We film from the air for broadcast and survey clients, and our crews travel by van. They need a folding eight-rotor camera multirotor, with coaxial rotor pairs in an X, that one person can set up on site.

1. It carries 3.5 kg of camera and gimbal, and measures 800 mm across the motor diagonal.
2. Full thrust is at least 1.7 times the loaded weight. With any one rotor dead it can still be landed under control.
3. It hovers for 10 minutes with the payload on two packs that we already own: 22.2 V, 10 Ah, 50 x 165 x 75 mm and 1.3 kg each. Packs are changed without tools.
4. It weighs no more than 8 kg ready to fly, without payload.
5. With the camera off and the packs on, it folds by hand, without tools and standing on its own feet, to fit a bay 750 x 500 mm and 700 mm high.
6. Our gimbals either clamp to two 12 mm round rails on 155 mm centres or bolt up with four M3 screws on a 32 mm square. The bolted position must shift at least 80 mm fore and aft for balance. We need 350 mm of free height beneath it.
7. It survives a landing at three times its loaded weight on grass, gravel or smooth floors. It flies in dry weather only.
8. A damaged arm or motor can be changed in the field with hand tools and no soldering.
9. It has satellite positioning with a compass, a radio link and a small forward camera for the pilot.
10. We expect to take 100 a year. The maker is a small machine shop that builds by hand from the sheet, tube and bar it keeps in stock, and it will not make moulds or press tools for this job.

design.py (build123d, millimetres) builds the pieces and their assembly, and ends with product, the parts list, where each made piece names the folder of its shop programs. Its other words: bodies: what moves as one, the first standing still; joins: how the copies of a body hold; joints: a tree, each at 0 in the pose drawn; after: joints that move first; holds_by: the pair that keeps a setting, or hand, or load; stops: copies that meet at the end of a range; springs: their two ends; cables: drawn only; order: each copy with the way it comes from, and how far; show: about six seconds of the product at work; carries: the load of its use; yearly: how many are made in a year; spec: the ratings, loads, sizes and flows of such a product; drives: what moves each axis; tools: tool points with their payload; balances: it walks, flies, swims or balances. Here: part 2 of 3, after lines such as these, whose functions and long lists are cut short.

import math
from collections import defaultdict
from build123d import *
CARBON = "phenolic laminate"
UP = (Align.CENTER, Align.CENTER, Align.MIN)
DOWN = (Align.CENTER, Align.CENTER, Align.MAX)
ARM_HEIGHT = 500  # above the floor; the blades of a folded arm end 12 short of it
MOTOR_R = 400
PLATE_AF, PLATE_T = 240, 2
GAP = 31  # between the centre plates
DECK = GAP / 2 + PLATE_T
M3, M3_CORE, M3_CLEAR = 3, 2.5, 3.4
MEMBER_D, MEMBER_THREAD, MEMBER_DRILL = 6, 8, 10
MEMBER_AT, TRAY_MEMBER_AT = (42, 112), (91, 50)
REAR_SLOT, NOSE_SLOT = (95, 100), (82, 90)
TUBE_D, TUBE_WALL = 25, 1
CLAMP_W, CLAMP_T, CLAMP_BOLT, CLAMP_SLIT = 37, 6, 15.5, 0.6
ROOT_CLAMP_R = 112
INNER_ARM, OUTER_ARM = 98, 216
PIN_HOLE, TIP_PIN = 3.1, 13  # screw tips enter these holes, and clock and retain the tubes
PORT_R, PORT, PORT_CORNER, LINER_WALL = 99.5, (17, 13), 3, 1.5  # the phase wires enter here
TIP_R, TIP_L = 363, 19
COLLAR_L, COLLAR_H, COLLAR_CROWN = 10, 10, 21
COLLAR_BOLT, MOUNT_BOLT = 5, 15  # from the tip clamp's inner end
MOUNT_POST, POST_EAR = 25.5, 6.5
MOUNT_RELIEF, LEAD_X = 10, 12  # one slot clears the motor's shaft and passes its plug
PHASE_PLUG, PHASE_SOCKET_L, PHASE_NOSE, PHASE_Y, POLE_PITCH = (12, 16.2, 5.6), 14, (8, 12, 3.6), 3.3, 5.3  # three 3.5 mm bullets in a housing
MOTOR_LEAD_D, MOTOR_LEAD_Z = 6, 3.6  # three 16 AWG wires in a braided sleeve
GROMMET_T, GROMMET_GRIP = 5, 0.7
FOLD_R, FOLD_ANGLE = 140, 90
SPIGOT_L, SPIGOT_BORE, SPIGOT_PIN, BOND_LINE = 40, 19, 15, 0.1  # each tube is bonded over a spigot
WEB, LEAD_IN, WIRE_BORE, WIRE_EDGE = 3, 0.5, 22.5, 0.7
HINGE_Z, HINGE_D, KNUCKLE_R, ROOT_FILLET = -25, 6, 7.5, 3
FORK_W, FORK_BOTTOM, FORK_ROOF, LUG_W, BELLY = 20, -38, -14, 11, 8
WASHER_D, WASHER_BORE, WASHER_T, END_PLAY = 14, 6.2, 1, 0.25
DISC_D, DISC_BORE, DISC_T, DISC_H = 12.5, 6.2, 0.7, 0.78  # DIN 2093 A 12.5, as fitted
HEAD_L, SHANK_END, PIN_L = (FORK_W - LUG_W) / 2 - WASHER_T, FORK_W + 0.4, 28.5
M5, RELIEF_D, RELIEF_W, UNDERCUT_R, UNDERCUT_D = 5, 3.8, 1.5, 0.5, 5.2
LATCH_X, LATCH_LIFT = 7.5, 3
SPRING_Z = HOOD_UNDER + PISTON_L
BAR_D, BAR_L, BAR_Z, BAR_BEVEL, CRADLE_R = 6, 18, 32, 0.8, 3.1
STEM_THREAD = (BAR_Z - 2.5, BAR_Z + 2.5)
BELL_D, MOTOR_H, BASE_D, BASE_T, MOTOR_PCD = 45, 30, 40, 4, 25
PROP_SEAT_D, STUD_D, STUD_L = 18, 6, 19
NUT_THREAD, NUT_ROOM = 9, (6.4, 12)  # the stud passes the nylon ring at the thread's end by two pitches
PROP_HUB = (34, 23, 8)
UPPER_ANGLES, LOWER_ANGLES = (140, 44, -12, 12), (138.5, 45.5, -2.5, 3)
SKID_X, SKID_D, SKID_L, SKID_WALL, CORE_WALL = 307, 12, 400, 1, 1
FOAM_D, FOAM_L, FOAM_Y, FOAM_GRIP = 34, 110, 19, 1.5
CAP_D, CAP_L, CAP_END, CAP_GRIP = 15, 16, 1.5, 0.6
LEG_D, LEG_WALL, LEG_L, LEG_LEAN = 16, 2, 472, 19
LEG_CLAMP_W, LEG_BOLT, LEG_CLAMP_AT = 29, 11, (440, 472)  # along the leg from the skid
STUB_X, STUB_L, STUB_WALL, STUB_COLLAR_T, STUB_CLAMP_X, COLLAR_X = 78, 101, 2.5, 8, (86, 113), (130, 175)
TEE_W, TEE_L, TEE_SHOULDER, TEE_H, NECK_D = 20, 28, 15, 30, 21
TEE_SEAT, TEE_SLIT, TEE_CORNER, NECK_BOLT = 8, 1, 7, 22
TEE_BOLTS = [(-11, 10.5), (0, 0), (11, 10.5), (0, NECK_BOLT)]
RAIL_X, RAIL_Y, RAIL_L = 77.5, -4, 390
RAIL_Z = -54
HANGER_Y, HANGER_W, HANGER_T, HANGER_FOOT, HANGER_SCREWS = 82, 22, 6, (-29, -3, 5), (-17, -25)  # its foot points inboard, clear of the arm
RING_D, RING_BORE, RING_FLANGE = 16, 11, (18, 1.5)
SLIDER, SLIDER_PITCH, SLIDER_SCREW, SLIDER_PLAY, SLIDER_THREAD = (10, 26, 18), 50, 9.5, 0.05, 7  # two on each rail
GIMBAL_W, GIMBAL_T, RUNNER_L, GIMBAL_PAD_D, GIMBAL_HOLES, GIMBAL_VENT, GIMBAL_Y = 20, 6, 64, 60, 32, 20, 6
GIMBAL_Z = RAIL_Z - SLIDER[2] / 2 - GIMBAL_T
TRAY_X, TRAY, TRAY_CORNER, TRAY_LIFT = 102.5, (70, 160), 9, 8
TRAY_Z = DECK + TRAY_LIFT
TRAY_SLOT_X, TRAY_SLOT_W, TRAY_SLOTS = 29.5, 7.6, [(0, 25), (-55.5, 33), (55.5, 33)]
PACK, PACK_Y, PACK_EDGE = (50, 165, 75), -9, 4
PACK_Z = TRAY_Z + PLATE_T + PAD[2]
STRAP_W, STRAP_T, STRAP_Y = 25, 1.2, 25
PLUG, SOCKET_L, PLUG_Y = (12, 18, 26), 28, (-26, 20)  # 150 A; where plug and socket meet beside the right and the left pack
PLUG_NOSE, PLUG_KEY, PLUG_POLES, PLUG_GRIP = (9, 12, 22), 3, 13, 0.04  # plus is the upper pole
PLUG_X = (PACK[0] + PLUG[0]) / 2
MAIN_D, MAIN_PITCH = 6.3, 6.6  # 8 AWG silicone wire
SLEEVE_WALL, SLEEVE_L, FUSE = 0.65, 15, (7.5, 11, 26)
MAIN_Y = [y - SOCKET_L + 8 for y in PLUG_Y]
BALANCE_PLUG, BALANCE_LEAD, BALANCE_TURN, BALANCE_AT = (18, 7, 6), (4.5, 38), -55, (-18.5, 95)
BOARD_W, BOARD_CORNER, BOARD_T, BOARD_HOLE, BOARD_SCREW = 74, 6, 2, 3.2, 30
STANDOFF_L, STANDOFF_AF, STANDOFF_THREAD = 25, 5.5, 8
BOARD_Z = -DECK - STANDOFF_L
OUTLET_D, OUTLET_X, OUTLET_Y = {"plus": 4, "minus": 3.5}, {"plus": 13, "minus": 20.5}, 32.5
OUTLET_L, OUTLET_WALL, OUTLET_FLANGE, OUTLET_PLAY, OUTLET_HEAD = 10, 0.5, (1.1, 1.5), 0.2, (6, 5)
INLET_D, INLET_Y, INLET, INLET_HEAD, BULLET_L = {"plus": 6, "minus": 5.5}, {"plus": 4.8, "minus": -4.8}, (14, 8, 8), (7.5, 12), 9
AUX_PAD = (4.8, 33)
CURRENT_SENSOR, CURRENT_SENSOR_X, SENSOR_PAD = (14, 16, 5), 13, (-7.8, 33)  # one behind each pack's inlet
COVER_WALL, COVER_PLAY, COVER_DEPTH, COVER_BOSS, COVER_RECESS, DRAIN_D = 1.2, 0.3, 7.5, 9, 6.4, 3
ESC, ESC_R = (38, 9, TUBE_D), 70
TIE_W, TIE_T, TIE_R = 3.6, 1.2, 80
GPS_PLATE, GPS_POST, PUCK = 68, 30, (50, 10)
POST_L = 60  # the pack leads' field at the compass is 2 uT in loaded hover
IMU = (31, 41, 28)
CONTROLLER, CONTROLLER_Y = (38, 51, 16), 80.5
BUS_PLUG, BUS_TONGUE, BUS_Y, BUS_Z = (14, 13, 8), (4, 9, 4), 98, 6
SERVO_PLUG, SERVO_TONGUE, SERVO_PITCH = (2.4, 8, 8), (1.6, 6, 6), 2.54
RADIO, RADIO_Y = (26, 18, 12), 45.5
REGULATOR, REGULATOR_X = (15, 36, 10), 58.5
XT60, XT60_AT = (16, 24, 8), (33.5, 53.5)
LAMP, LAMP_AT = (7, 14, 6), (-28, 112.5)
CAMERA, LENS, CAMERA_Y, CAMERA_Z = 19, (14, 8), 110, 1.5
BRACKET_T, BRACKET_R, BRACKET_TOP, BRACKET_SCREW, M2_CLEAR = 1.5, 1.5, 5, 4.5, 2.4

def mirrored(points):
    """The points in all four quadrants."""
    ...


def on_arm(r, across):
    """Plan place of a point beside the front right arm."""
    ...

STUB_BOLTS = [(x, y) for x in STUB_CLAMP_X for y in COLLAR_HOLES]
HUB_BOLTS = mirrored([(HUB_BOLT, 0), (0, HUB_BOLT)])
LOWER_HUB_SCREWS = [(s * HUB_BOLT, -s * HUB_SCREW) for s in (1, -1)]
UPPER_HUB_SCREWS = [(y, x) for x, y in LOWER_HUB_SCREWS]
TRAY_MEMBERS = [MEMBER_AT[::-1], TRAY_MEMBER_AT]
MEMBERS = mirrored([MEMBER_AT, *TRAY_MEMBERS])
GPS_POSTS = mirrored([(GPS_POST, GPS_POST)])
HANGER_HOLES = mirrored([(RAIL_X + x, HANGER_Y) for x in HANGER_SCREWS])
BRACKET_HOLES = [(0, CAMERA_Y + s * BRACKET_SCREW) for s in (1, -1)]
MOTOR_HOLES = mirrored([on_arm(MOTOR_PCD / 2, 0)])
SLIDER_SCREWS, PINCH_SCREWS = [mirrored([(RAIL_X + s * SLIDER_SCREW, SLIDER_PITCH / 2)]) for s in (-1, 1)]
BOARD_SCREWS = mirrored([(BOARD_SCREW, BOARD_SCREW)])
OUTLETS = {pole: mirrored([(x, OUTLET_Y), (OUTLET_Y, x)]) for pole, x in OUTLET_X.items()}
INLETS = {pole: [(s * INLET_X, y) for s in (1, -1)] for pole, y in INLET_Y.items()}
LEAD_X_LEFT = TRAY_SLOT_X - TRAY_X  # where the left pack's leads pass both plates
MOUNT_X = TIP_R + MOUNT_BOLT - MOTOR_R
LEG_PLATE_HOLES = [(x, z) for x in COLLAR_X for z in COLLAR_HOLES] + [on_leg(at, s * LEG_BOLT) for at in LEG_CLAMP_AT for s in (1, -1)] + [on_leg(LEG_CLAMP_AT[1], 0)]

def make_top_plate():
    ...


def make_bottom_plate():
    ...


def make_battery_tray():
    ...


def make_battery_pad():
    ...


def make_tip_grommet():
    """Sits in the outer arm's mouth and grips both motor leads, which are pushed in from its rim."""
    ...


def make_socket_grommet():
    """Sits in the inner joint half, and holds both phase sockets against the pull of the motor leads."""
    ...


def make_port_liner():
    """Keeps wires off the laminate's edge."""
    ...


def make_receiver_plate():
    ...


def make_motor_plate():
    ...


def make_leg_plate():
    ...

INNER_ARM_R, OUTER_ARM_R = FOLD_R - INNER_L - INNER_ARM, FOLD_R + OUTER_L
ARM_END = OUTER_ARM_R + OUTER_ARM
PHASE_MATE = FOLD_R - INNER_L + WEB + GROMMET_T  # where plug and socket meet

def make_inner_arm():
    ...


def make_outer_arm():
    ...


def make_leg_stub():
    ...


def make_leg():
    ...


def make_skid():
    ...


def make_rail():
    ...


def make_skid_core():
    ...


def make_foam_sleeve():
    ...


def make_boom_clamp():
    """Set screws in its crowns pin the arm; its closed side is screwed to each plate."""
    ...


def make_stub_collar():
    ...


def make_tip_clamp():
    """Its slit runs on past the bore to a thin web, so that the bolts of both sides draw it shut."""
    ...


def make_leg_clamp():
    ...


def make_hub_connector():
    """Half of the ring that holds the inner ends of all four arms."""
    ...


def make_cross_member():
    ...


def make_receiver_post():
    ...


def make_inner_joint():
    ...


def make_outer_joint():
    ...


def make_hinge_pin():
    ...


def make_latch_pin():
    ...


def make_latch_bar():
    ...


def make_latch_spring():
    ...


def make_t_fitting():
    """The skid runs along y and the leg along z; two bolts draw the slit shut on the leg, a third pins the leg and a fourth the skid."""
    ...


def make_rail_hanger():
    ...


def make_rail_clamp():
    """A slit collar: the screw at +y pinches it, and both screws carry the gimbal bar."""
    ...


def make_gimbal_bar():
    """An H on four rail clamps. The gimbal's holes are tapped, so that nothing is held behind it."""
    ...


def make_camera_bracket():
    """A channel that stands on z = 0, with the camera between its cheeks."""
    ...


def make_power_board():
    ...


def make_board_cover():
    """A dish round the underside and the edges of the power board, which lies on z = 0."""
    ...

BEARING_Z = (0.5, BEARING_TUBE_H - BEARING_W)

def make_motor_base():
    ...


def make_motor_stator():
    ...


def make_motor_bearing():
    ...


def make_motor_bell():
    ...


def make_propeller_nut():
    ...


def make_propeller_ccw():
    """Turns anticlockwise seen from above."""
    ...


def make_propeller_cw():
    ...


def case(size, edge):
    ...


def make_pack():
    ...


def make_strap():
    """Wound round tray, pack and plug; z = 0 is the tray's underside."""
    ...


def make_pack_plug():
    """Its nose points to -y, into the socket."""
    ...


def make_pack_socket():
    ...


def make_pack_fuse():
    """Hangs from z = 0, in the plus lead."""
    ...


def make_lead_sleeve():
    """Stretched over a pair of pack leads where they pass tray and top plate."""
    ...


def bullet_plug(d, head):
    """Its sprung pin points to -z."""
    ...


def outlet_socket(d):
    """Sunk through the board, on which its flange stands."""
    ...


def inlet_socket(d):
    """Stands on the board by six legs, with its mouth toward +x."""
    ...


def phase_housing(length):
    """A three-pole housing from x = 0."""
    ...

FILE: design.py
def phase_nose(grip):
    with BuildPart(mode=Mode.PRIVATE) as nose:
        Box(PHASE_NOSE[0], PHASE_NOSE[1] + grip, PHASE_NOSE[2] + grip, align=(Align.MAX, Align.CENTER, Align.CENTER))
        chamfer(nose.edges().filter_by(Axis.X).group_by(Axis.Y)[-1], 1.2)  # key
    return nose.part


def make_phase_plug():
    with BuildPart() as plug:
        add(phase_housing(PHASE_PLUG[0]))
        add(phase_nose(PLUG_GRIP))
    return plug.part


def make_phase_socket():
    with BuildPart() as socket:
        add(phase_housing(PHASE_SOCKET_L), rotation=(0, 0, 180))
        add(phase_nose(0), mode=Mode.SUBTRACT)
    return socket.part


def make_balance_plug():
    with BuildPart() as plug:
        with Locations(Pos(0, BALANCE_LEAD[1], -BALANCE_PLUG[2] / 2) * Rot(0, 0, BALANCE_TURN)):
            add(case(BALANCE_PLUG, 0.6))
    return plug.part


def make_balance_lead():
    """Seven cell taps in one sleeve; it leaves the pack at the origin."""
    with BuildPart() as lead:
        with BuildSketch(Plane.XZ):
            Circle(BALANCE_LEAD[0] / 2)
        extrude(amount=-BALANCE_LEAD[1])
        add(make_balance_plug(), mode=Mode.SUBTRACT)
    return lead.part


def make_speed_controller():
    with BuildPart() as esc:
        Box(*ESC)
        fillet(esc.edges().filter_by(Axis.X), 2)
    return esc.part


def make_cable_tie():
    """Round an inner arm and the two speed controllers beside it."""
    width = TUBE_D + 2 * ESC[1]
    with BuildPart() as tie:
        with BuildSketch(Plane.YZ):
            RectangleRounded(width + 2 * TIE_T, TUBE_D + 2 * TIE_T, 2 + TIE_T)
            RectangleRounded(width, TUBE_D, 2, mode=Mode.SUBTRACT)
        extrude(amount=TIE_W / 2, both=True)
        with Locations((0, width / 2 + 2.3, 0)):
            Box(6.2, 4.6, 6.4)
    return tie.part


def make_flight_controller():
    with BuildPart() as controller:
        add(case(CONTROLLER, 2))
        with BuildSketch(Plane.XY.offset(CONTROLLER[2])):
            RectangleRounded(CONTROLLER[0] - 7, CONTROLLER[1] - 7, 1.5)
            for y in (1, -1):
                with Locations((-2, y * (CONTROLLER[1] / 2 - 8.5))):
                    Rectangle(CONTROLLER[0] - 15, 5, mode=Mode.SUBTRACT)
        extrude(amount=-1, mode=Mode.SUBTRACT)  # sunk panel between two ribs
        with Locations(*[(s * (CONTROLLER[0] - BUS_TONGUE[0]) / 2, BUS_Y - CONTROLLER_Y, BUS_Z) for s in (1, -1)]):
            Box(*BUS_TONGUE, mode=Mode.SUBTRACT)
        with Locations((0, (CONTROLLER[1] - SERVO_TONGUE[1]) / 2, CONTROLLER[2] / 2)):
            with GridLocations(SERVO_PITCH, 0, 8, 1):
                Box(*SERVO_TONGUE, mode=Mode.SUBTRACT)  # motor outputs
    return controller.part


def make_bus_plug():
    with BuildPart() as plug:
        with Locations((BUS_PLUG[0] / 2, 0, -BUS_PLUG[2] / 2)):
            add(case(BUS_PLUG, 1.5))
        Box(BUS_TONGUE[0], BUS_TONGUE[1] + PLUG_GRIP, BUS_TONGUE[2] + PLUG_GRIP, align=(Align.MAX, Align.CENTER, Align.CENTER))
    return plug.part


def make_servo_plug():
    with BuildPart() as plug:
        Box(*SERVO_PLUG, align=(Align.CENTER, Align.MIN, Align.CENTER))
        chamfer(plug.edges().filter_by(Axis.Y).group_by(Axis.X)[-1], 0.6)  # key
        Box(SERVO_TONGUE[0] + PLUG_GRIP, SERVO_TONGUE[1], SERVO_TONGUE[2] + PLUG_GRIP, align=(Align.CENTER, Align.MAX, Align.CENTER))
    return plug.part


def make_puck():
    with BuildPart() as puck:
        Cylinder(PUCK[0] / 2, PUCK[1], align=UP)
        fillet(puck.edges().group_by(Axis.Z)[-1], 3)
    return puck.part


def make_camera():
    with BuildPart() as camera:
        Box(CAMERA, CAMERA, CAMERA)
        fillet(camera.edges().filter_by(Axis.Y), 2)
        with BuildSketch(Plane.XZ.offset(-CAMERA / 2)):
            Circle(LENS[0] / 2)
        extrude(amount=-LENS[1])
        with Locations((CAMERA / 2, 0), (-CAMERA / 2, 0)):
            Cylinder(1, 8, rotation=(0, 90, 0), mode=Mode.SUBTRACT)
    return camera.part


# ---------------------------------------------------------------- bought: small parts
def button_screw(length):
    """ISO 7380 M3"""
    with BuildPart() as screw:
        with BuildSketch(Plane.XZ):
            with BuildLine():
                Polyline((1.3, 1.65), (0, 1.65), (0, -length), (1.15, -length), (1.5, 0.35 - length), (1.5, 0), (2.85, 0), (2.85, 0.25))
                RadiusArc((2.85, 0.25), (1.3, 1.65), -3.5)
            make_face()
        revolve(axis=Axis.Z)
        with BuildSketch(Plane.XY.offset(0.6)):
            RegularPolygon(1, 6, major_radius=False)
        extrude(amount=2, mode=Mode.SUBTRACT)
    return screw.part


def cap_screw(d, length):
    """ISO 4762 M2 or M3"""
    head, key = {2: (3.8, 1.5), 3: (5.5, 2.5)}[d]
    with BuildPart() as screw:
        Cylinder(head / 2, d, align=UP)
        Cylinder(d / 2, length, align=DOWN)
        chamfer(screw.edges().group_by(Axis.Z)[0] + screw.edges().group_by(Axis.Z)[-1], d / 10)
        with BuildSketch(Plane.XY.offset(0.45 * d)):
            RegularPolygon(key / 2, 6, major_radius=False)
        extrude(amount=d, mode=Mode.SUBTRACT)
    return screw.part


def set_screw(length):
    """ISO 4026 M3"""
    with BuildPart() as screw:
        Cylinder(M3 / 2, length, align=DOWN)
        chamfer(screw.edges().group_by(Axis.Z)[0], 0.35)
        with BuildSketch():
            RegularPolygon(0.75, 6, major_radius=False)
        extrude(amount=-0.39 * length, mode=Mode.SUBTRACT)
    return screw.part


def locknut(d):
    """ISO 7040 M3 or M5"""
    across, hexagon, collar, height = {3: (5.5, 2.4, 5.2, 4), 5: (8, 4.7, 7.5, 6.2)}[d]
    with BuildPart() as nut:
        with BuildSketch():
            RegularPolygon(across / 2, 6, major_radius=False)
        extrude(amount=hexagon)
        Cylinder(collar / 2, height, align=UP)
        chamfer(nut.edges().group_by(Axis.Z)[-1], 0.4)
        Hole(d / 2)
    return nut.part


def make_standoff():
    with BuildPart() as standoff:
        Cylinder(0.59 * STANDOFF_AF, STANDOFF_L, align=UP)
        chamfer(standoff.edges().filter_by(GeomType.CIRCLE), 0.08 * STANDOFF_AF)
        with BuildSketch():
            RegularPolygon(STANDOFF_AF / 2, 6, major_radius=False, rotation=30)
        extrude(amount=STANDOFF_L, mode=Mode.INTERSECT)
        with Locations(Pos(0, 0, STANDOFF_L), Rot(180, 0, 0)):
            Hole(M3 / 2, STANDOFF_THREAD)
    return standoff.part


def washer(outside, bore, thickness):
    with BuildPart() as ring:
        Cylinder(outside / 2, thickness, align=UP)
        Hole(bore / 2)
    return ring.part


def make_disc_spring():
    with BuildPart() as disc:
        with BuildSketch(Plane.XZ):
            Polygon((DISC_D / 2, 0), (DISC_D / 2, DISC_T), (DISC_BORE / 2, DISC_H), (DISC_BORE / 2, DISC_H - DISC_T), align=None)
        revolve(axis=Axis.Z)
    return disc.part


def make_end_cap():
    """Pushed over a tube that ends at z = 0 and runs toward -z."""
    with BuildPart() as cap:
        with Locations((0, 0, CAP_END)):
            Cylinder(CAP_D / 2, CAP_L, align=DOWN)
        fillet(cap.edges().group_by(Axis.Z)[-1], 3)
        Cylinder((SKID_D - CAP_GRIP) / 2, CAP_L, align=DOWN, mode=Mode.SUBTRACT)
    return cap.part


def make_hanger_ring():
    with BuildPart() as ring:
        Cylinder(RING_FLANGE[0] / 2, HANGER_T + 2 * RING_FLANGE[1])
        Cylinder(RING_FLANGE[0], HANGER_T, mode=Mode.SUBTRACT)
        Cylinder(RING_D / 2, HANGER_T)
        Hole(RING_BORE / 2)
    return ring.part


# ================================================================ where every copy goes, in the order of assembly
PLACES, BODIES, JOINS = defaultdict(list), defaultdict(list), []
CENTRE = Pos(0, 0, ARM_HEIGHT)
ARMS = [CENTRE * Rot(0, 0, 45 + 90 * k) for k in range(4)]
ARM_NAMES = ["front right", "front left", "rear left", "rear right"]
SIDES = [CENTRE, CENTRE * Rot(0, 0, 180)]
OVER = Rot(180, 0, 0)
FACES = [Location(), OVER]  # above and below
X, Y, Z = Vector(1, 0, 0), Vector(0, 1, 0), Vector(0, 0, 1)


def point(at, *xyz):
    return [round(v, 3) for v in (at * Pos(*xyz)).position]


def way(at, v):
    return [round(c, 5) for c in (at * Pos(v)).position - at.position]


def toward(origin, z, x=None):
    return Plane(origin, x_dir=x, z_dir=z).location


def put(piece, *places, body="frame"):
    """Adds copies of a piece and gives their names."""
    first = len(PLACES[piece]) + 1
    PLACES[piece] += places
    names = [f"{piece}-{first + k}" for k in range(len(places))]
    BODIES[body] += names
    return names


def step(copies, at, direction, travel, **more):
    return {"put": copies, "from": way(at, direction), "travel": travel, **more}


def group(name, steps, at, direction, travel, **more):
    return [{"group": name, "steps": steps}, step(["@" + name], at, direction, travel, **more)]


def join(ones, others, how):
    JOINS.extend([a, b, how] for a in ones for b in others)


def screws(piece, places, body="frame"):
    """Parallel screws or nuts, each coming along its own axis."""
    return step(put(piece, *places, body=body), places[0], Z, 50)


def bolts(piece, places, grip, body="frame"):
    """Through bolts, then their locknuts."""
    return [screws(piece, places, body), screws("Locknut", [at * Pos(0, 0, -grip) * OVER for at in places], body)]


def capped(at, tubes, length):
    """The two caps of a skid or rail whose middle is at."""
    steps = []
    for end in (Y, -Y):
        cap = put("End cap", at * toward(end * length / 2, end))
        join(cap, tubes, "press")
        steps.append(step(cap, at, end, 2 * CAP_L))
    return steps


def landing_gear(k):
    side = SIDES[k]
    at = side * Pos(SKID_X, 0, FOAM_D / 2 - ARM_HEIGHT) * Rot(0, -LEG_LEAN, 0)
    along = at * Rot(0, 0, 90)
    skid, core = put("Skid", along * Pos(-SKID_L / 2, 0)), put("Skid core", along * Pos(-SKID_L / 2, 0))
    tee, leg = put("T fitting", at), put("Leg", at * toward(Z * TEE_SEAT, Y, Z))
    foam = put("Foam sleeve", *[along * Rot(0, 0, turn) * Pos(FOAM_Y, 0) for turn in (0, 180)])
    join(skid, foam, "press")
    join(tee, leg, "clamp")
    foot = [{"put": skid}, step(core, at, Y, SKID_L + 10), step(tee, at, Y, SKID_L / 2 + TEE_L), step(foam[:1], at, Y, SKID_L / 2), step(foam[1:], at, -Y, SKID_L / 2),
            *capped(at, skid, SKID_L), step(leg, at, Z, TEE_H), *bolts("Bolt M3x25", [at * toward((-TEE_W / 2, y, z), -X) for y, z in TEE_BOLTS], TEE_W)]
    plates = put("Leg plate", *[side * toward(Y * y, -Y, X) for y in (DECK, -GAP / 2)])
    stub = put("Leg stub", side * Pos(STUB_X, 0))
    collars = put("Stub collar", *[side * Pos(x, 0) for x in STUB_CLAMP_X], *[side * toward(X * x, -Y, X) for x in COLLAR_X])
    halves = [put("Leg clamp", *[at * toward(Z * s, face, Z) for s in LEG_CLAMP_AT]) for face in (Y, -Y)]
    join(collars, stub, "clamp")
    join(halves[0] + halves[1], leg, "clamp")
    return [{"put": stub}, *[step([collar], side, X, STUB_L + STUB_COLLAR_T) for collar in collars], step(plates[:1], side, Y, 30), step(halves[0], side, -Y, 30),
            *group(f"skid {k + 1}", foot, side, -Y, 30), step(halves[1], side, -Y, 30), step(plates[1:], side, -Y, 30),
            *bolts("Bolt M3x40", [side * toward((x, DECK, z), Y) for x, z in LEG_PLATE_HOLES], 2 * DECK)]


def inner_arm(k):
    arm, latch = ARMS[k], f"{ARM_NAMES[k]} latch"
    fold = arm * Pos(FOLD_R, 0)
    plunger = fold * Pos(LATCH_X, 0)
    joint, boom = put("Inner joint", fold), put("Inner arm", arm * Pos(INNER_ARM_R, 0))
    clamp = put("Boom clamp", arm * Pos(ROOT_CLAMP_R, 0))
    liners = put("Port liner", *[arm * toward(X * PORT_R + s * TUBE_D / 2, -s, X) for s in (Y, -Y)])
    grommet = put("Socket grommet", arm * toward(X * PHASE_MATE, -X, Y))
    sockets, plugs = [put(piece, *[arm * face * Pos(PHASE_MATE, PHASE_Y) * Rot(90, 0, 0) for face in FACES]) for piece in ("Phase socket", "Phase plug")]
    escs = put("Speed controller", *[arm * Pos(ESC_R, s * (TUBE_D + ESC[1]) / 2) for s in (1, -1)])
    tie = put("Cable tie", arm * FACES[k % 2] * Pos(TIE_R, 0))  # its head faces away from the nearest post, which it would catch as the arm slides out
    pin, bar = put("Latch pin", plunger, body=latch), put("Latch bar", plunger * Pos(0, 0, BAR_Z), body=latch)
    join(joint, boom, "glue")
    join(clamp, boom, "clamp")
    join(liners, boom, "press")
    join(grommet, joint + sockets, "press")
    for plug, socket in zip(plugs, sockets):
        join([plug], [socket], "press")  # held by its sprung contacts
    join(tie, escs + boom, "tie")
    join(bar, pin, "glue")  # threadlocker, once the thread has set the depth of the nose
    return boom, plugs, [{"put": joint}, step(boom, arm, -X, SPIGOT_L + 5), step(clamp, arm, -X, INNER_ARM), *[screws("Set screw M3x4", [arm * face * Pos(ROOT_CLAMP_R, 0, GAP / 2)]) for face in FACES],
                         step(put("Latch spring", plunger * Pos(0, 0, SPRING_Z)), arm, -Z, 65), step(pin, arm, -Z, 75), step(bar, arm, Z, 15),
                         step(liners[:1], arm, Y, 10), step(liners[1:], arm, -Y, 10), *group(f"{ARM_NAMES[k]} sockets", [{"put": grommet}, step(sockets, arm, X, 15)], arm, X, 40),
                         step(escs[:1], arm, Y, 20), step(escs[1:], arm, -Y, 20), {"put": tie, "in_place": "tied"}]


def rotor_name(k, below):
    return f"{ARM_NAMES[k]} {('upper', 'lower')[below]} rotor"


def motor_place(k, below):
    return ARMS[k] * FACES[below] * Pos(MOTOR_R, 0, DECK)


def blade_angle(k, below):
    return (UPPER_ANGLES, LOWER_ANGLES)[below][k]


def outer_arm(k):
    arm, body = ARMS[k], f"{ARM_NAMES[k]} arm"
    fold = arm * Pos(FOLD_R, 0)
    joint, boom = put("Outer joint", fold, body=body), put("Outer arm", arm * Pos(OUTER_ARM_R, 0), body=body)
    tip = put("Tip clamp", arm * Pos(TIP_R, 0), body=body)
    grommet = put("Tip grommet", arm * toward(X * ARM_END, -X, Y), body=body)
    join(joint, boom, "glue")
    join(tip, boom, "clamp")
    join(grommet, boom, "press")
    steps = [{"put": joint}, step(boom, arm, X, SPIGOT_L + 5), screws("Set screw M3x3", [arm * OVER * Pos(OUTER_ARM_R + SPIGOT_PIN, 0, TUBE_D / 2)], body), step(grommet, arm, X, 15),
             step(tip, arm, X, TIP_L + 5), *[screws("Set screw M3x4", [arm * face * Pos(TIP_R + TIP_PIN, 0, GAP / 2)], body) for face in FACES],
             *bolts("Bolt M3x25", [arm * Pos(TIP_R + COLLAR_BOLT, s * CLAMP_BOLT, COLLAR_H) for s in (1, -1)], 2 * COLLAR_H, body)]
    for below in (0, 1):
        at = motor_place(k, below)
        motor = (put("Motor base", at, body=body) + put("Motor stator", at, body=body) + put("Motor bearing", *[at * Pos(0, 0, z) for z in BEARING_Z], body=body)
                 + put("Motor bell", Pos(at.position) * Rot(0, 0, blade_angle(k, below)) * FACES[below], body=rotor_name(k, below)))
        mount = [{"put": put("Motor plate", at * Pos(0, 0, -PLATE_T), body=body)}, step(motor, at, Z, 20), screws("Screw M3x6", [at * Pos(x, y, -PLATE_T) * OVER for x, y in MOTOR_HOLES], body)]
        if not below:
            mount.append(step(put("Cross member", arm * Pos(MOTOR_R + MOUNT_POST, 0, -GAP / 2), body=body), arm, -Z, 20))
            mount.append(screws("Screw M3x8", [at * Pos(MOUNT_POST, 0)], body))
        steps += group(f"{rotor_name(k, below)} mount", mount, at, Z, 50)
    return steps + [screws("Screw M3x8", [motor_place(k, 1) * Pos(MOUNT_POST, 0)], body), *bolts("Bolt M3x40", [motor_place(k, 0) * Pos(MOUNT_X, s * CLAMP_BOLT) for s in (1, -1)], 2 * DECK, body)]


def hinge(k, plugs):
    arm, fold = ARMS[k], ARMS[k] * Pos(FOLD_R, 0, HINGE_Z)
    lifted = {f"{piece}-{k + 1}": [0, 0, LATCH_LIFT] for piece in ("Latch pin", "Latch bar")}
    pin = fold * toward(Y * FORK_W / 2, -Y, X)
    return [step(plugs, arm, X, 25), *group(f"{ARM_NAMES[k]} outer arm", outer_arm(k), arm, X, 40, aside=lifted),
            step(put("Thrust washer", *[fold * toward(s * LUG_W / 2, s) for s in (Y, -Y)]), arm, -Z, 25), step(put("Hinge pin", pin), arm, Y, 40),
            step(put("Disc spring", pin * Pos(0, 0, FORK_W)), arm, -Y, 20), screws("Hinge nut", [pin * Pos(0, 0, FORK_W + DISC_H)])]


def propeller(k, below):
    at, body = motor_place(k, below), rotor_name(k, below)
    hub = point(at, 0, 0, MOTOR_H + PROP_HUB[2] / 2)
    blades = put(("Propeller CCW", "Propeller CW")[(k + below) % 2], Pos(hub) * Rot(0, 0, blade_angle(k, below)), body=body)
    return [step(blades, at, Z, 25), step(put("Propeller nut", at * Pos(0, 0, MOTOR_H + PROP_HUB[2]), body=body), at, Z, 20)]


def on_deck(points, height=DECK):
    return [CENTRE * Pos(x, y, height) for x, y in points]


def under_deck(points, depth=DECK):
    return [at * OVER for at in on_deck(points, -depth)]


def centre_frame(booms, units):
    steps = [{"put": put("Bottom plate", CENTRE * Pos(0, 0, -DECK))}]
    camera = CENTRE * Pos(0, CAMERA_Y, CAMERA_Z)
    steps += [step(put("Camera bracket", CENTRE * Pos(0, CAMERA_Y, -GAP / 2)), CENTRE, Z, 20), *bolts("Screw M3x8", under_deck(BRACKET_HOLES), PLATE_T + BRACKET_T), step(put("Camera", camera), CENTRE, Z, 30),
              *[screws("Screw M2x5", [camera * toward(s * (CAMERA / 2 + BRACKET_T), s)]) for s in (X, -X)]]
    steps += [step(put("Cross member", *on_deck(MEMBERS, -GAP / 2)), CENTRE, Z, 20), screws("Screw M3x8", under_deck(MEMBERS)),
              step(put("Board standoff", *under_deck(BOARD_SCREWS)), CENTRE, -Z, 20), screws("Screw M3x8", on_deck(BOARD_SCREWS, -GAP / 2))]
    layers = []  # the hub's halves are screwed to their plates first, and each arm is screwed down as it goes in
    for face, heads in zip(FACES, (on_deck(UPPER_HUB_SCREWS), under_deck(LOWER_HUB_SCREWS))):
        hub = put("Hub connector", ARMS[0] * face)
        join(hub, sum(booms, []), "clamp")
        layers.append([step(hub, CENTRE * face, -Z, 20), screws("Screw M3x8", heads)])
    steps += [*layers[1], step(put("Rail hanger", *[side * Pos(RAIL_X, s * HANGER_Y, RAIL_Z) * Rot(0, 0, -90) for side in SIDES for s in (1, -1)]), CENTRE, -Z, 20),
              *bolts("Bolt M3x12", under_deck(HANGER_HOLES, DECK + HANGER_FOOT[2]), HANGER_FOOT[2] + PLATE_T)]
    for name, arm, unit in zip(ARM_NAMES, ARMS, units):
        steps += [*group(f"{name} inner arm", unit, CENTRE, Z, 70), screws("Screw M3x8", [arm * Pos(ROOT_CLAMP_R, -CLAMP_BOLT, -DECK) * OVER])]
    top = [{"put": put("Top plate", CENTRE * Pos(0, 0, GAP / 2))}, step(put("Receiver post", *on_deck(GPS_POSTS)), CENTRE, Z, 20), screws("Screw M3x8", under_deck(GPS_POSTS, -GAP / 2)), *layers[0]]
    closed, slit = [[arm * Pos(ROOT_CLAMP_R, s * CLAMP_BOLT, DECK) for arm in ARMS] for s in (-1, 1)]
    steps += [*group("top deck", top, CENTRE, Z, 40), screws("Screw M3x8", on_deck(mirrored([MEMBER_AT])) + closed), *bolts("Bolt M3x40", slit + on_deck(HUB_BOLTS), 2 * DECK)]
    for k, side in enumerate(SIDES):
        steps += [*group(f"landing gear {k + 1}", landing_gear(k), side, X, 60), *bolts("Bolt M3x40", [side * Pos(x, y, DECK) for x, y in STUB_BOLTS], 2 * DECK)]
    liner = put("Port liner", CENTRE * Pos(LEAD_X_LEFT, 0, -DECK + (PLATE_T - GROMMET_T) / 2) * Rot(0, 0, 90))
    join(liner, ["Bottom plate-1"], "press")
    tray_screws = mirrored(TRAY_MEMBERS)
    return steps + [step(liner, CENTRE, -Z, 15), step(put("Tray spacer", *on_deck(tray_screws)), CENTRE, Z, 20), step(put("Battery tray", *[side * Pos(TRAY_X, 0, TRAY_Z) for side in SIDES]), CENTRE, Z, 20),
                    screws("Screw M3x16", on_deck(tray_screws, TRAY_Z + PLATE_T))]


def power_board():
    """The board comes with its sockets and current sensors soldered; every power lead is plugged into it."""
    at = CENTRE * Pos(0, 0, BOARD_Z)
    board = put("Power board", at * Pos(0, 0, -BOARD_T))
    sensors = put("Current sensor", *[at * Pos(s * CURRENT_SENSOR_X, 0) for s in (1, -1)])
    join(sensors, board, "solder")
    fitted, plugged = [{"put": board}, step(sensors, CENTRE, Z, 15)], []
    for pole in ("plus", "minus"):
        inlets = [at * Pos(x, y) * Rot(0, 0, 180 * (x < 0)) for x, y in INLETS[pole]]
        outlets = [at * Pos(x, y) for x, y in OUTLETS[pole]]
        for kind, places, mouth in (("Inlet", inlets, toward((INLET[0] / 2, 0, INLET[2] / 2), X)), ("Outlet", outlets, Pos(0, 0, OUTLET_FLANGE[1]))):
            sockets = put(f"{kind} socket {pole}", *places)
            join(sockets, board, "solder")
            fitted.append(step(sockets, CENTRE, Z, 15))
            for socket, place in zip(sockets, places):
                plug = put(f"{kind} plug {pole}", place * mouth)
                join(plug, [socket], "press")
                x, y, _ = place.position
                outward = Vector(x, 0) if abs(x) > abs(y) else Vector(0, y)
                plugged.append({"put": plug, "path": [way(place * mouth, Z * (BULLET_L + 1)), way(CENTRE, outward / 2)]})
    return [*group("power board", fitted, CENTRE, -Z, 30), step(put("Board cover", at * Pos(0, 0, -BOARD_T)), CENTRE, -Z, 20),
            screws("Screw M3x8", under_deck(BOARD_SCREWS, BOARD_T + COVER_WALL - BOARD_Z)), *plugged]


def payload_rails():
    steps = []
    for side, turn in zip(SIDES, (1, -1)):
        at = side * Pos(RAIL_X, 0, RAIL_Z)
        rings = put("Hanger ring", *[at * toward(s * HANGER_Y, Y) for s in (Y, -Y)])
        clamps = put("Rail clamp", *[at * Pos(0, turn * GIMBAL_Y + s * SLIDER_PITCH / 2) * Rot(0, 0, -90) for s in (1, -1)], body="gimbal carrier")
        middle = at * Pos(0, turn * RAIL_Y)
        rail = put("Rail", middle * Rot(0, 0, 90) * Pos(-RAIL_L / 2, 0))
        join(rings, rail, "press")
        steps += [step(rings[:1], at, Y, 15), step(rings[1:], at, -Y, 15), step(clamps, at, -Z, 30), step(rail, at, Y, RAIL_L), *capped(middle, rail, RAIL_L)]
    bar = CENTRE * Pos(0, GIMBAL_Y, GIMBAL_Z)
    return steps + [step(put("Gimbal bar", bar, body="gimbal carrier"), CENTRE, -Z, 20),
                    *[screws(piece, [bar * Pos(x, y) * OVER for x, y in places], "gimbal carrier") for piece, places in (("Screw M3x12", SLIDER_SCREWS), ("Bolt M3x25", PINCH_SCREWS))]]


def avionics():
    taped = []
    for piece, at in (("Inertial unit", Location()), ("Flight controller", Pos(0, CONTROLLER_Y)), ("Radio receiver", Pos(0, RADIO_Y)), ("Regulator", Pos(REGULATOR_X, 0)),
                      ("Regulator plug", Pos(*XT60_AT) * Rot(0, 0, 45)), ("Status lamp", Pos(*LAMP_AT))):
        taped += put(piece, CENTRE * Pos(0, 0, DECK) * at)
    plugs = put("Bus plug", *[CENTRE * Pos(0, BUS_Y, DECK + BUS_Z) * Rot(0, 0, turn) * Pos(CONTROLLER[0] / 2, 0) for turn in (0, 180)])
    plate, puck = put("Receiver plate", CENTRE * Pos(0, 0, DECK + POST_L)), put("Satellite receiver", CENTRE * Pos(0, 0, DECK + POST_L + PLATE_T))
    outputs = put("Servo plug", *[CENTRE * Pos((n - 3.5) * SERVO_PITCH, CONTROLLER_Y + CONTROLLER[1] / 2, DECK + CONTROLLER[2] / 2) for n in range(8)])
    join(taped, ["Top plate-1"], "glue")  # double-sided foam tape
    join(puck, plate, "glue")  # double-sided foam tape
    join(plugs + outputs, ["Flight controller-1"], "press")  # held by their sprung contacts
    return [step(taped, CENTRE, Z, 40), *[step([output], CENTRE, Y, 8) for output in outputs], step(plugs[:1], CENTRE, X, 8), step(plugs[1:], CENTRE, -X, 8), step(plate, CENTRE, Z, 20), screws("Screw M3x8", on_deck(GPS_POSTS, DECK + POST_L + PLATE_T)), step(puck, CENTRE, Z, 20)]


def battery(k):
    at, tray = CENTRE * Pos((TRAY_X, -TRAY_X)[k], 0), [f"Battery tray-{k + 1}"]
    pad, pack = put("Battery pad", SIDES[k] * Pos(TRAY_X, 0, TRAY_Z + PLATE_T)), put("Pack", at * Pos(0, PACK_Y, PACK_Z))
    taps = at * Pos(BALANCE_AT[0], PACK_Y + PACK[1] / 2, BALANCE_AT[1])
    balance = put("Balance lead", taps) + put("Balance plug", taps)
    socket, plug = [put(piece, at * Pos(PLUG_X, PLUG_Y[k], TRAY_Z + PLATE_T)) for piece in ("Pack socket", "Pack plug")]
    straps = put("Strap", *[at * Pos(0, s * STRAP_Y, TRAY_Z) for s in (1, -1)])
    sleeve = put("Lead sleeve", at * Pos(TRAY_SLOT_X, MAIN_Y[k], TRAY_Z + PLATE_T))
    fuse = put("Pack fuse", at * Pos(TRAY_SLOT_X, MAIN_Y[k] + FUSE[1] / 2, TRAY_Z + PLATE_T - SLEEVE_L))
    join(fuse, sleeve, "glue")  # by its adhesive-lined heat-shrink
    join(pad, tray, "glue")  # by its self-adhesive back
    join(straps, pack + tray, "tie")  # closed by hook and loop
    join(plug, tray, "rests")  # it lies on the tray's edge, and a strap holds it against the pack
    join(plug, socket, "press")  # held by its sprung contacts
    return [step(fuse, CENTRE, (X, Z)[k], 45), step(sleeve, CENTRE, Z, 20), step(pad, CENTRE, Z, 20), step(pack + balance, CENTRE, Z, 80), step(socket, CENTRE, Z, 80), step(plug, CENTRE, Y, 15), {"put": straps, "in_place": "wound"}]


BOOMS, PHASE_PLUGS, INNER_ARMS = zip(*[inner_arm(k) for k in range(4)])
ORDER = [*centre_frame(BOOMS, INNER_ARMS), *power_board(), *payload_rails(), *[s for k in range(4) for s in hinge(k, PHASE_PLUGS[k])], *avionics(), *battery(0), *battery(1),
         *[s for k in range(4) for below in (0, 1) for s in propeller(k, below)]]


# ================================================================ cables
BEND = 3.2  # radius, in diameters


def run(at, corners, d, body="frame"):
    """Points along straights between corners, which are rounded."""
    corners = [Vector(c) for c in corners]
    ways = [(b - a).normalized() for a, b in zip(corners, corners[1:])]
    stations = [(corners[0], ways[0])]
    for corner, before, after in zip(corners[1:], ways, ways[1:]):
        half = math.radians(before.get_angle(after)) / 2
        lead, middle = BEND * d * math.tan(half), corner + (after - before).normalized() * BEND * d * (1 / math.cos(half) - 1)
        stations += [(corner - before * lead, before), *[(middle, (before + after).normalized())] * (half > 0.4), (corner + after * lead, after)]
    stations.append((corners[-1], ways[-1]))
    kept = stations[:1]
    for p, w in stations[1:-1]:
        if (p - kept[-1][0]).dot(w) > 0.2 and (corners[-1] - p).length > 0.5:
            kept.append((p, w))
    return [[body, point(at, *p), way(at, w)] for p, w in kept + stations[-1:]]


def cable(d, colour, corners, at=CENTRE):
    return {"d": d, "finish": f"{colour} rubber", "through": run(at, corners, d)}


PHASE_D, SUPPLY_D, BUS_D, SIGNAL_D = 2.6, 3.2, 3, 1.6  # silicone wire of 16 and 14 AWG; bus and servo cable
RED, ORANGE = "#d8201c", "#c8601c"
TWIST_R, TWIST_FROM, TWIST_STEP, TWIST_EIGHTHS = 8.4, 185, 7.3, 26
ESC_IN, ESC_OUT, ESC_Y = ESC_R - ESC[0] / 2, ESC_R + ESC[0] / 2, (TUBE_D + ESC[1]) / 2


def phase_wires(k, below):
    """From a speed controller through its lined port to the socket in the inner joint half."""
    return [cable(PHASE_D, "black", [(ESC_OUT, ESC_Y, 2.8 * lane), (PORT_R - 5, ESC_Y, 2.8 * lane), (PORT_R + 6, PHASE_Y, 3.3 * lane), (PHASE_MATE - PHASE_SOCKET_L, PHASE_Y, POLE_PITCH * lane)],
                  ARMS[k] * FACES[below]) for lane in (-1, 0, 1)]

def motor_lead(k, below):
    """From its plug over the hinge, and on to the motor in a loose twist with the other lead, which draws tighter as the arm folds.
    The braid makes it stiff enough to push itself back, and it passes 5 mm inside the faces that meet."""
    at, body = ARMS[k] * FACES[below], f"{ARM_NAMES[k]} arm"
    through = [["frame", point(at, PHASE_MATE + PHASE_PLUG[0], PHASE_Y, 0), way(at, X)], [body, point(at, OUTER_ARM_R - WEB, PHASE_Y, 0), way(at, X)]]
    for n in range(1, TWIST_EIGHTHS):
        off_middle, swell, angle = 2 * n / TWIST_EIGHTHS - 1, TWIST_R - PHASE_Y, n * math.pi / 4
        r, growth = TWIST_R - swell * off_middle ** 4, -8 * swell * off_middle ** 3 / TWIST_EIGHTHS
        out, ahead = Vector(0, math.cos(angle), math.sin(angle)), Vector(0, -math.sin(angle), math.cos(angle))
        heading = X * TWIST_STEP + ahead * r * math.pi / 4 + out * growth
        through.append([body, point(at, *(X * (TWIST_FROM + n * TWIST_STEP) + out * r)), way(at, heading.normalized())])
    tail = run(at, [(ARM_END - GROMMET_T / 2, 0, MOTOR_LEAD_Z), (MOTOR_R + LEAD_X - 6.5, 0, MOTOR_LEAD_Z), (MOTOR_R + LEAD_X - 0.5, 0, DECK)], MOTOR_LEAD_D, body)
    return {"d": MOTOR_LEAD_D, "finish": "black fabric", "through": through + tail}


def supply_leads(k, s):
    """From a speed controller down through the plate's window to its pair of plugs on the power board."""
    leads, top = [], BOARD_Z + OUTLET_FLANGE[1] + OUTLET_HEAD[1]
    for pole, colour, z, x in (("plus", RED, 5, 14), ("minus", "black", -4, 18.5)):
        corners = [(*on_arm(ESC_IN, ESC_Y), z), (x, 39, z), (x, 39, -21), (OUTLET_X[pole], OUTLET_Y, top + 4), (OUTLET_X[pole], OUTLET_Y, top)]
        leads.append(cable(SUPPLY_D, colour, [(*(u, v)[::s], w) for u, v, w in corners], CENTRE * Rot(0, 0, 90 * k)))
    return leads


def signal_lead(hand, n):
    """Over the front edge and back under the top plate: the two front speed controllers of one side, then the two rear ones."""
    x, r, z, nose = (n + 0.5) * SERVO_PITCH, 65.5 + 2 * n, (TUBE_D + GAP) / 4, CONTROLLER_Y + CONTROLLER[1] / 2 + SERVO_PLUG[1]
    diagonal, across = r * math.sqrt(2), (ESC_Y, -ESC_Y, -ESC_Y, ESC_Y)[n]
    corners = [(x, nose, DECK + 8), (x, PLATE_AF / 2 + 7, DECK + 8), (x, PLATE_AF / 2 + 7, z), (x, diagonal - x, z)]
    aft, side = (1, 1) if n < 2 else (-1, -1)
    if n > 1:
        lane, r = 62 + 2 * n, (60, 70)[n - 2]
        corners += [(lane, diagonal - lane, z), (lane, lane - r * math.sqrt(2), z)]
    for place, height in ((across + 6 * side, z), (across, TUBE_D / 2)):
        u, v = on_arm(r, place)
        corners.append((u, aft * v, height))
    return cable(SIGNAL_D, ORANGE, [(hand * u, v, w) for u, v, w in corners])


def pack_leads(k):
    """The pack's own leads, one above the other, and the pair from its socket through the fuse to the power board."""
    at, front, tray = CENTRE * Pos((TRAY_X, -TRAY_X)[k], 0), PACK_Y + PACK[1] / 2, TRAY_Z + PLATE_T
    plug, top, pole = PLUG_Y[k] + PLUG[1], PACK_Z + PACK[2], tray + (PLUG[2] + PLUG_POLES) / 2
    leads = [cable(MAIN_D, RED, [(20, front, top - 6), (27, front + 8, top - 22), (PLUG_X, front + 3, pole), (PLUG_X, plug, pole)], at),
             cable(MAIN_D, "black", [(12, front, top - 8), (19, front + 8, top - 24), (PLUG_X + 1, front + 12, pole - 11), (PLUG_X, plug, pole - PLUG_POLES)], at)]
    x, z, side = (TRAY_X, -TRAY_X)[k] + TRAY_SLOT_X, BOARD_Z + INLET[2] / 2, 1 - 2 * k
    for colour, s, inlet in ((RED, 1, INLET_Y["plus"]), ("black", -1, INLET_Y["minus"])):
        y, end, sleeve_end = MAIN_Y[k] + s * MAIN_PITCH / 2, (side * (BOARD_W / 2 + INLET_HEAD[1]), inlet, z), tray - SLEEVE_L
        turn = [(89 + 2.5 * s, y, z), (71 + 2.5 * s, inlet, z)] if k == 0 else []
        leads.append(cable(MAIN_D, colour, [(x, y, sleeve_end - FUSE[2] if s > 0 else tray), (x, y, z), *turn, end]))
        leads += [cable(MAIN_D, colour, [(x, y, tray), (x, y, sleeve_end)])] * (s > 0)
    return leads


def avionics_leads():
    z, plug_x, plug_y, end = DECK + 4, CONTROLLER[0] / 2 + 9, BUS_Y - BUS_PLUG[1] / 2, REGULATOR[1] / 2
    puck = DECK + POST_L + PLATE_T + PUCK[1] / 2
    return [
        cable(BUS_D, "black", [(3, -PUCK[0] / 2, puck), (3, -42, puck), (4, -70, z), (22, -83, z), (46, -68, z), (REGULATOR_X, -36, z), (REGULATOR_X, -end, z)]),  # puck to regulator
        cable(BUS_D, "black", [(REGULATOR_X + 3, end, z), (REGULATOR_X + 1, 46, z), (46, 70, z), (plug_x, 79, z + 2), (plug_x, plug_y, z + 2)]),  # regulator to flight controller
        cable(BUS_D, "black", [(-8, -IMU[1] / 2, z + 3), (-12, -40, z + 2), (-43, -41, z + 2), (-62, -15, z + 2), (-62, 21, z + 2), (-48, 41, z + 2), (-plug_x, 46, z + 2), (-plug_x, plug_y, z + 2)]),  # inertial unit
        cable(BUS_D, RED, [(XT60_AT[0] + 8.5, XT60_AT[1] - 8.5, z), (REGULATOR_X - 4, 32.5, z), (REGULATOR_X - 4, end, z)]),  # twin lead, plug to regulator
        cable(BUS_D, RED, [(XT60_AT[0] - 12, XT60_AT[1] + 4, DECK), (15, 52, -DECK - 7), (AUX_PAD[0], AUX_PAD[1] + 1, -DECK - 12), (*AUX_PAD, BOARD_Z)]),  # twin lead, plug to power board
        cable(SIGNAL_D, "black", [(0, CAMERA_Y - CAMERA / 2, CAMERA_Z), (0, sum(NOSE_SLOT) / 2, CAMERA_Z), (0, sum(NOSE_SLOT) / 2, -DECK - 4), (-AUX_PAD[0], AUX_PAD[1] + 7, -DECK - 4), (-AUX_PAD[0], AUX_PAD[1], BOARD_Z)]),  # camera
        cable(SIGNAL_D, "black", [(-RADIO[0] / 2, RADIO_Y + 3, z + 6), (-26, RADIO_Y + 3, z + 6), (-26, 66, z + 6), (-CONTROLLER[0] / 2, 66, z + 6)]),  # radio to flight controller
        cable(SIGNAL_D, "black", [(*SENSOR_PAD, BOARD_Z), (SENSOR_PAD[0], SENSOR_PAD[1] + 1, -DECK - 12), (-15.5, 47, -DECK - 7), (-15.5, 47, z), (-15.5, CONTROLLER_Y - CONTROLLER[1] / 2, z)]),  # current sensors to flight controller
        cable(SIGNAL_D, "black", [(LAMP_AT[0] + LAMP[0] / 2, LAMP_AT[1], z - 1), (-14, LAMP_AT[1], z - 1), (-14, CONTROLLER_Y + CONTROLLER[1] / 2, z - 1)]),  # lamp to flight controller
        cable(SIGNAL_D, "white", [(RADIO[0] / 2, RADIO_Y + 4, z + 6), (RADIO[0] / 2 + 7, RADIO_Y + 4, z + 6), (RADIO[0] / 2 + 6, 36, z + 20)]),  # radio aerial
    ]


if __name__ == "__main__":
    def copies(piece, shape):
        return [at * shape for at in PLACES[piece]]

    assembly = Compound(children=[
        *copies("Top plate", make_top_plate()),  # Top plate
        *copies("Bottom plate", make_bottom_plate()),  # Bottom plate
        *copies("Cross member", make_cross_member()),  # Cross member
        *copies("Hub connector", make_hub_connector()),  # Hub connector
        *copies("Boom clamp", make_boom_clamp()),  # Boom clamp
        *copies("Inner arm", make_inner_arm()),  # Inner arm
        *copies("Inner joint", make_inner_joint()),  # Inner joint
        *copies("Outer joint", make_outer_joint()),  # Outer joint
        *copies("Hinge pin", make_hinge_pin()),  # Hinge pin
        *copies("Thrust washer", washer(WASHER_D, WASHER_BORE, WASHER_T)),  # Thrust washer
        *copies("Disc spring", make_disc_spring()),  # Disc spring
        *copies("Hinge nut", locknut(M5)),  # Hinge nut
        *copies("Latch pin", make_latch_pin()),  # Latch pin
        *copies("Latch spring", make_latch_spring()),  # Latch spring
        *copies("Latch bar", make_latch_bar()),  # Latch bar
        *copies("Outer arm", make_outer_arm()),  # Outer arm
        *copies("Tip clamp", make_tip_clamp()),  # Tip clamp
        *copies("Tip grommet", make_tip_grommet()),  # Tip grommet
        *copies("Socket grommet", make_socket_grommet()),  # Socket grommet
        *copies("Port liner", make_port_liner()),  # Port liner
        *copies("Phase socket", make_phase_socket()),  # Phase socket
        *copies("Phase plug", make_phase_plug()),  # Phase plug
        *copies("Motor plate", make_motor_plate()),  # Motor plate
        *copies("Motor base", make_motor_base()),  # Motor base
        *copies("Motor stator", make_motor_stator()),  # Motor stator
        *copies("Motor bearing", make_motor_bearing()),  # Motor bearing
        *copies("Motor bell", make_motor_bell()),  # Motor bell
        *copies("Propeller CCW", make_propeller_ccw()),  # Propeller CCW
        *copies("Propeller CW", make_propeller_cw()),  # Propeller CW
        *copies("Propeller nut", make_propeller_nut()),  # Propeller nut
        *copies("Leg stub", make_leg_stub()),  # Leg stub
        *copies("Stub collar", make_stub_collar()),  # Stub collar
        *copies("Leg plate", make_leg_plate()),  # Leg plate
        *copies("Leg clamp", make_leg_clamp()),  # Leg clamp
        *copies("Leg", make_leg()),  # Leg
        *copies("T fitting", make_t_fitting()),  # T fitting
        *copies("Skid", make_skid()),  # Skid
        *copies("Skid core", make_skid_core()),  # Skid core
        *copies("Foam sleeve", make_foam_sleeve()),  # Foam sleeve
        *copies("End cap", make_end_cap()),  # End cap
        *copies("Rail hanger", make_rail_hanger()),  # Rail hanger
        *copies("Hanger ring", make_hanger_ring()),  # Hanger ring
        *copies("Rail", make_rail()),  # Rail
        *copies("Rail clamp", make_rail_clamp()),  # Rail clamp
        *copies("Gimbal bar", make_gimbal_bar()),  # Gimbal bar
        *copies("Battery tray", make_battery_tray()),  # Battery tray
        *copies("Tray spacer", washer(MEMBER_D, 3.2, TRAY_LIFT)),  # Tray spacer
        *copies("Battery pad", make_battery_pad()),  # Battery pad
        *copies("Pack", make_pack()),  # Pack
        *copies("Strap", make_strap()),  # Strap
        *copies("Pack plug", make_pack_plug()),  # Pack plug
        *copies("Pack socket", make_pack_socket()),  # Pack socket
        *copies("Lead sleeve", make_lead_sleeve()),  # Lead sleeve
        *copies("Pack fuse", make_pack_fuse()),  # Pack fuse
        *copies("Balance lead", make_balance_lead()),  # Balance lead
        *copies("Balance plug", make_balance_plug()),  # Balance plug
        *copies("Power board", make_power_board()),  # Power board
        *copies("Board cover", make_board_cover()),  # Board cover
        *copies("Current sensor", case(CURRENT_SENSOR, 1)),  # Current sensor
        *copies("Inlet socket plus", inlet_socket(INLET_D["plus"])),  # Inlet socket plus
        *copies("Inlet plug plus", bullet_plug(INLET_D["plus"], INLET_HEAD)),  # Inlet plug plus
        *copies("Inlet socket minus", inlet_socket(INLET_D["minus"])),  # Inlet socket minus
        *copies("Inlet plug minus", bullet_plug(INLET_D["minus"], INLET_HEAD)),  # Inlet plug minus
        *copies("Outlet socket plus", outlet_socket(OUTLET_D["plus"])),  # Outlet socket plus
        *copies("Outlet plug plus", bullet_plug(OUTLET_D["plus"], OUTLET_HEAD)),  # Outlet plug plus
        *copies("Outlet socket minus", outlet_socket(OUTLET_D["minus"])),  # Outlet socket minus
        *copies("Outlet plug minus", bullet_plug(OUTLET_D["minus"], OUTLET_HEAD)),  # Outlet plug minus
        *copies("Board standoff", make_standoff()),  # Board standoff
        *copies("Speed controller", make_speed_controller()),  # Speed controller
        *copies("Cable tie", make_cable_tie()),  # Cable tie
        *copies("Flight controller", make_flight_controller()),  # Flight controller
        *copies("Bus plug", make_bus_plug()),  # Bus plug
        *copies("Servo plug", make_servo_plug()),  # Servo plug
        *copies("Inertial unit", case(IMU, 2)),  # Inertial unit
        *copies("Radio receiver", case(RADIO, 3)),  # Radio receiver
        *copies("Regulator", case(REGULATOR, 2)),  # Regulator
        *copies("Regulator plug", case(XT60, 1.5)),  # Regulator plug
        *copies("Status lamp", case(LAMP, 2)),  # Status lamp
        *copies("Receiver post", make_receiver_post()),  # Receiver post
        *copies("Receiver plate", make_receiver_plate()),  # Receiver plate
        *copies("Satellite receiver", make_puck()),  # Satellite receiver
        *copies("Camera bracket", make_camera_bracket()),  # Camera bracket
        *copies("Camera", make_camera()),  # Camera
        *copies("Screw M2x5", cap_screw(2, 5)),  # Screw M2x5
        *copies("Screw M3x6", button_screw(6)),  # Screw M3x6
        *copies("Screw M3x8", button_screw(8)),  # Screw M3x8
        *copies("Screw M3x12", button_screw(12)),  # Screw M3x12
        *copies("Screw M3x16", button_screw(16)),  # Screw M3x16
        *copies("Bolt M3x12", cap_screw(3, 12)),  # Bolt M3x12
        *copies("Bolt M3x25", cap_screw(3, 25)),  # Bolt M3x25
        *copies("Bolt M3x40", cap_screw(3, 40)),  # Bolt M3x40
        *copies("Set screw M3x3", set_screw(3)),  # Set screw M3x3
        *copies("Set screw M3x4", set_screw(4)),  # Set screw M3x4
        *copies("Locknut", locknut(M3)),  # Locknut
    ])


def made(piece, material, finish, **more):
    return {piece: {"folder": piece.lower().replace(" ", "_"), "material": material, "finish": finish, **more}}


def bought(piece, name, material, finish, grams, **more):
    return {piece: {"bought": name, "material": material, "finish": finish, "grams": grams, **more}}


def thread(male, d, pitch, start, end):
    return {"male": male, "d": d, "pitch": pitch, "from": list(start), "to": list(end)}


def lined_up(k, below):
    """The turn that lays a propeller along its arm."""
    return (45 + 90 * k - blade_angle(k, below) + 90) % 180 - 90


AL, BRIGHT, WEAVE = "aluminium 6061-T6", "aluminium", "#39383c plastic"
MOTOR = "brushless outrunner motor 4014, 400 KV, 25.2 V 30 A, M6 propeller stud with two drive pins, sleeved leads 350 long"
PACK_NAME = "lithium polymer pack 6S 22.2 V 10 Ah 25C, with balance lead"
ROTORS = [(k, below) for k in range(4) for below in (0, 1)]
SPIN = {rotor_name(k, below): (1, -1)[(k + below) % 2] for k, below in ROTORS}

product = {
    "name": "Folding 800 mm coaxial X8 multirotor",
    "yearly": 100,
    "pieces": {
        **{name: entry for piece in ("Top plate", "Bottom plate", "Battery tray", "Receiver plate", "Motor plate", "Leg plate") for name, entry in made(piece, CARBON, "#55535a plastic").items()},
        **{name: entry for piece in ("Inner arm", "Outer arm", "Leg stub", "Skid", "Skid core") for name, entry in made(piece, CARBON, WEAVE).items()},
        **made("Rail", CARBON, "black plastic"),
        **{name: entry for piece in ("Boom clamp", "Stub collar", "Leg clamp", "Tip clamp", "T fitting", "Cross member", "Receiver post") for name, entry in made(piece, AL, BRIGHT).items()},
        **{name: entry for piece in ("Hub connector", "Rail hanger", "Rail clamp", "Gimbal bar") for name, entry in made(piece, AL, "black anodised").items()},
        **made("Inner joint", "aluminium 7075-T6", BRIGHT),
        **made("Outer joint", "aluminium 7075-T6", BRIGHT),
        **made("Hinge pin", "stainless steel 420", "stainless steel", threads=[thread(True, M5, 0.8, (0, 0, PIN_L), (0, 0, SHANK_END + RELIEF_W))]),
        **made("Latch pin", "stainless steel 303", "stainless steel", threads=[thread(True, M3, 0.5, (0, 0, STEM_THREAD[1]), (0, 0, STEM_THREAD[0]))]),
        **made("Latch bar", AL, "red anodised", threads=[thread(False, M3, 0.5, (0, 0, BAR_D / 2), (0, 0, -BAR_D / 2))]),
        **made("Latch spring", "stainless steel 304", "stainless steel"),
        **made("Camera bracket", "aluminium 5052-H32", "black anodised"),
        **made("Foam sleeve", "foam", "black foam"),
        **made("Battery pad", "foam", "black foam"),
        **{name: entry for piece in ("Tip grommet", "Socket grommet", "Port liner") for name, entry in made(piece, "rubber EPDM", "black rubber").items()},
        **made("Board cover", "PA12", "black plastic"),
        **made("Power board", "FR4", "black plastic"),
        **bought("Motor base", MOTOR, "aluminium 7075", "red anodised", 20, threads=[thread(False, M3, 0.5, (x, y, 0), (x, y, BASE_T)) for x, y in MOTOR_HOLES]),
        **bought("Motor stator", MOTOR, "copper on silicon steel", "copper", 72),
        **bought("Motor bearing", MOTOR, "bearing steel", "steel", 1.5),
        **bought("Motor bell", MOTOR, "aluminium and steel", "black anodised", 65, threads=[thread(True, STUD_D, 1, (0, 0, MOTOR_H + STUD_L), (0, 0, MOTOR_H + 4))]),
        **bought("Propeller CCW", "carbon propeller 16 x 5.4 inch, anticlockwise, 6 mm bore", "carbon fibre", "#2b2a2c paint", 28),
        **bought("Propeller CW", "carbon propeller 16 x 5.4 inch, clockwise, 6 mm bore", "carbon fibre", "#2b2a2c paint", 28),
        **bought("Propeller nut", "flanged propeller cap locknut M6, nylon insert", "aluminium", "red anodised", 3, threads=[thread(False, STUD_D, 1, (0, 0, 0), (0, 0, NUT_THREAD))]),
        **bought("Speed controller", "brushless speed controller 45 A 6S, opto-isolated, with input capacitor", "circuit board in heat-shrink sleeve", "#241d1b plastic", 32),
        **bought("Pack", PACK_NAME, "lithium polymer cells in foil", "#b9bcc8 plastic", 1280),
        **bought("Balance lead", PACK_NAME, "copper in silicone", "#7a1418 plastic", 2),
        **bought("Balance plug", PACK_NAME, "PA6", "white plastic", 1),
        **bought("Pack plug", "anti-spark battery plug 150 A, two 7 mm contacts, keyed", "PA6", "red plastic", 16),
        **bought("Pack socket", "right-angle battery socket 150 A, two 7 mm contacts, keyed", "PA6", "red plastic", 18),
        **bought("Pack fuse", "in-line fuse link 125 A 32 V in heat-shrink", "PA6", "black plastic", 5),
        **bought("Phase plug", "motor plug, three 3.5 mm bullet contacts, keyed, 45 A", "PA6", "black plastic", 3),
        **bought("Phase socket", "motor socket, three 3.5 mm bullet contacts, keyed, 45 A", "PA6", "black plastic", 3),
        **{name: entry for pole, colour in (("plus", "red"), ("minus", "black")) for kind, d, amps, grams in (("Inlet", INLET_D[pole], 150, (6, 4)), ("Outlet", OUTLET_D[pole], 45, (0.8, 1.3)))
           for name, entry in {**bought(f"{kind} socket {pole}", f"board-mount socket for a {d} mm bullet, {amps} A", "brass", "gold", grams[0]),
                               **bought(f"{kind} plug {pole}", f"bullet plug {d} mm, {amps} A, sleeved", "brass", f"{colour} plastic", grams[1])}.items()},
        **bought("Servo plug", "servo plug, 3 poles at 2.54 mm, keyed", "PA6", "black plastic", 0.3),
        **bought("Current sensor", "board-mount Hall current sensor, 200 A, 5 V", "copper in epoxy", "black plastic", 5),
        **bought("Lead sleeve", "neoprene sleeve, bore 10, 15 long", "rubber CR", "black rubber", 0.5),
        **bought("Strap", "hook-and-loop battery strap 25 x 400", "woven nylon fabric", "black fabric", 8, flexible=True),
        **bought("Flight controller", "multirotor flight controller, 8 motor outputs, two current sensor inputs, CAN bus, 5 V", "aluminium", BRIGHT, 42),
        **bought("Bus plug", "keyed CAN bus plug, 4 poles", "PA6", "black plastic", 2),
        **bought("Inertial unit", "damped inertial measurement unit with barometer, CAN bus, 5 V", "aluminium", "dark grey paint", 45),
        **bought("Satellite receiver", "GPS and compass puck 50 mm, CAN bus, 5 V", "ABS", "white plastic", 24),
        **bought("Radio receiver", "2.4 GHz radio receiver, S.Bus, 5 V", "ABS", "black plastic", 9),
        **bought("Regulator", "power management unit, 6S to 5 V 3 A, with pack voltage monitor", "ABS", "dark grey plastic", 22),
        **bought("Regulator plug", "XT60 plug and socket, mated", "PA6", "#e8a812 plastic", 7),
        **bought("Status lamp", "LED status lamp module, 5 V 0.3 W", "PC", "white plastic", 3),
        **bought("Camera", "micro FPV camera 19 x 19 with video transmitter, 12 V 1 W", "ABS", "black plastic", 12, threads=[thread(False, 2, 0.4, (s * CAMERA / 2, 0, 0), (s * (CAMERA / 2 - 4), 0, 0)) for s in (1, -1)]),
        **bought("End cap", "rubber end cap for 12 mm tube", "rubber EPDM", "black rubber", 1.5),
        **bought("Leg", "carbon tube 16 x 12 x 472, at least 60 GPa and 300 MPa in bending, two 3.4 mm cross holes drilled to drawing", "carbon fibre", WEAVE, 65),
        **bought("Hanger ring", "flanged rubber damping ring for a 12 mm gimbal rail, bore 11, seat 16 x 6", "rubber EPDM", "black rubber", 1.4),
        **bought("Thrust washer", "phenolic fibre friction washer M6, 6.2 x 14 x 1", "phenolic laminate", "brown plastic", 0.17),
        **bought("Disc spring", "disc spring DIN 2093 A, 12.5 x 6.2 x 0.7, 660 N", "stainless spring steel 301", "stainless steel", 0.51),
        **bought("Cable tie", "cable tie 3.6 x 200, nylon, 180 N", "pa66", "black plastic", 0.96, flexible=True),
        **bought("Tray spacer", "aluminium round spacer M3 x 8, plain, outside 6", "aluminium", BRIGHT, 0.43),
        **bought("Board standoff", "hexagon standoff M3 x 25, female-female, 5.5 across flats, brass", "brass", "brass", 4.82,
                 threads=[thread(False, M3, 0.5, (0, 0, a), (0, 0, b)) for a, b in ((0, STANDOFF_THREAD), (STANDOFF_L, STANDOFF_L - STANDOFF_THREAD))]),
        "Hinge nut": {"bought": "ISO7040 M5", "finish": "stainless steel"},
        "Locknut": {"bought": "ISO10511 M3", "finish": "stainless steel"},
        "Screw M2x5": {"bought": "ISO4762 M2x5", "finish": "stainless steel"},
        **{f"Screw M3x{length}": {"bought": f"ISO7380 M3x{length}", "finish": "stainless steel"} for length in (6, 8, 12, 16)},
        **{f"Bolt M3x{length}": {"bought": f"ISO4762 M3x{length}", "finish": "stainless steel"} for length in (12, 25, 40)},
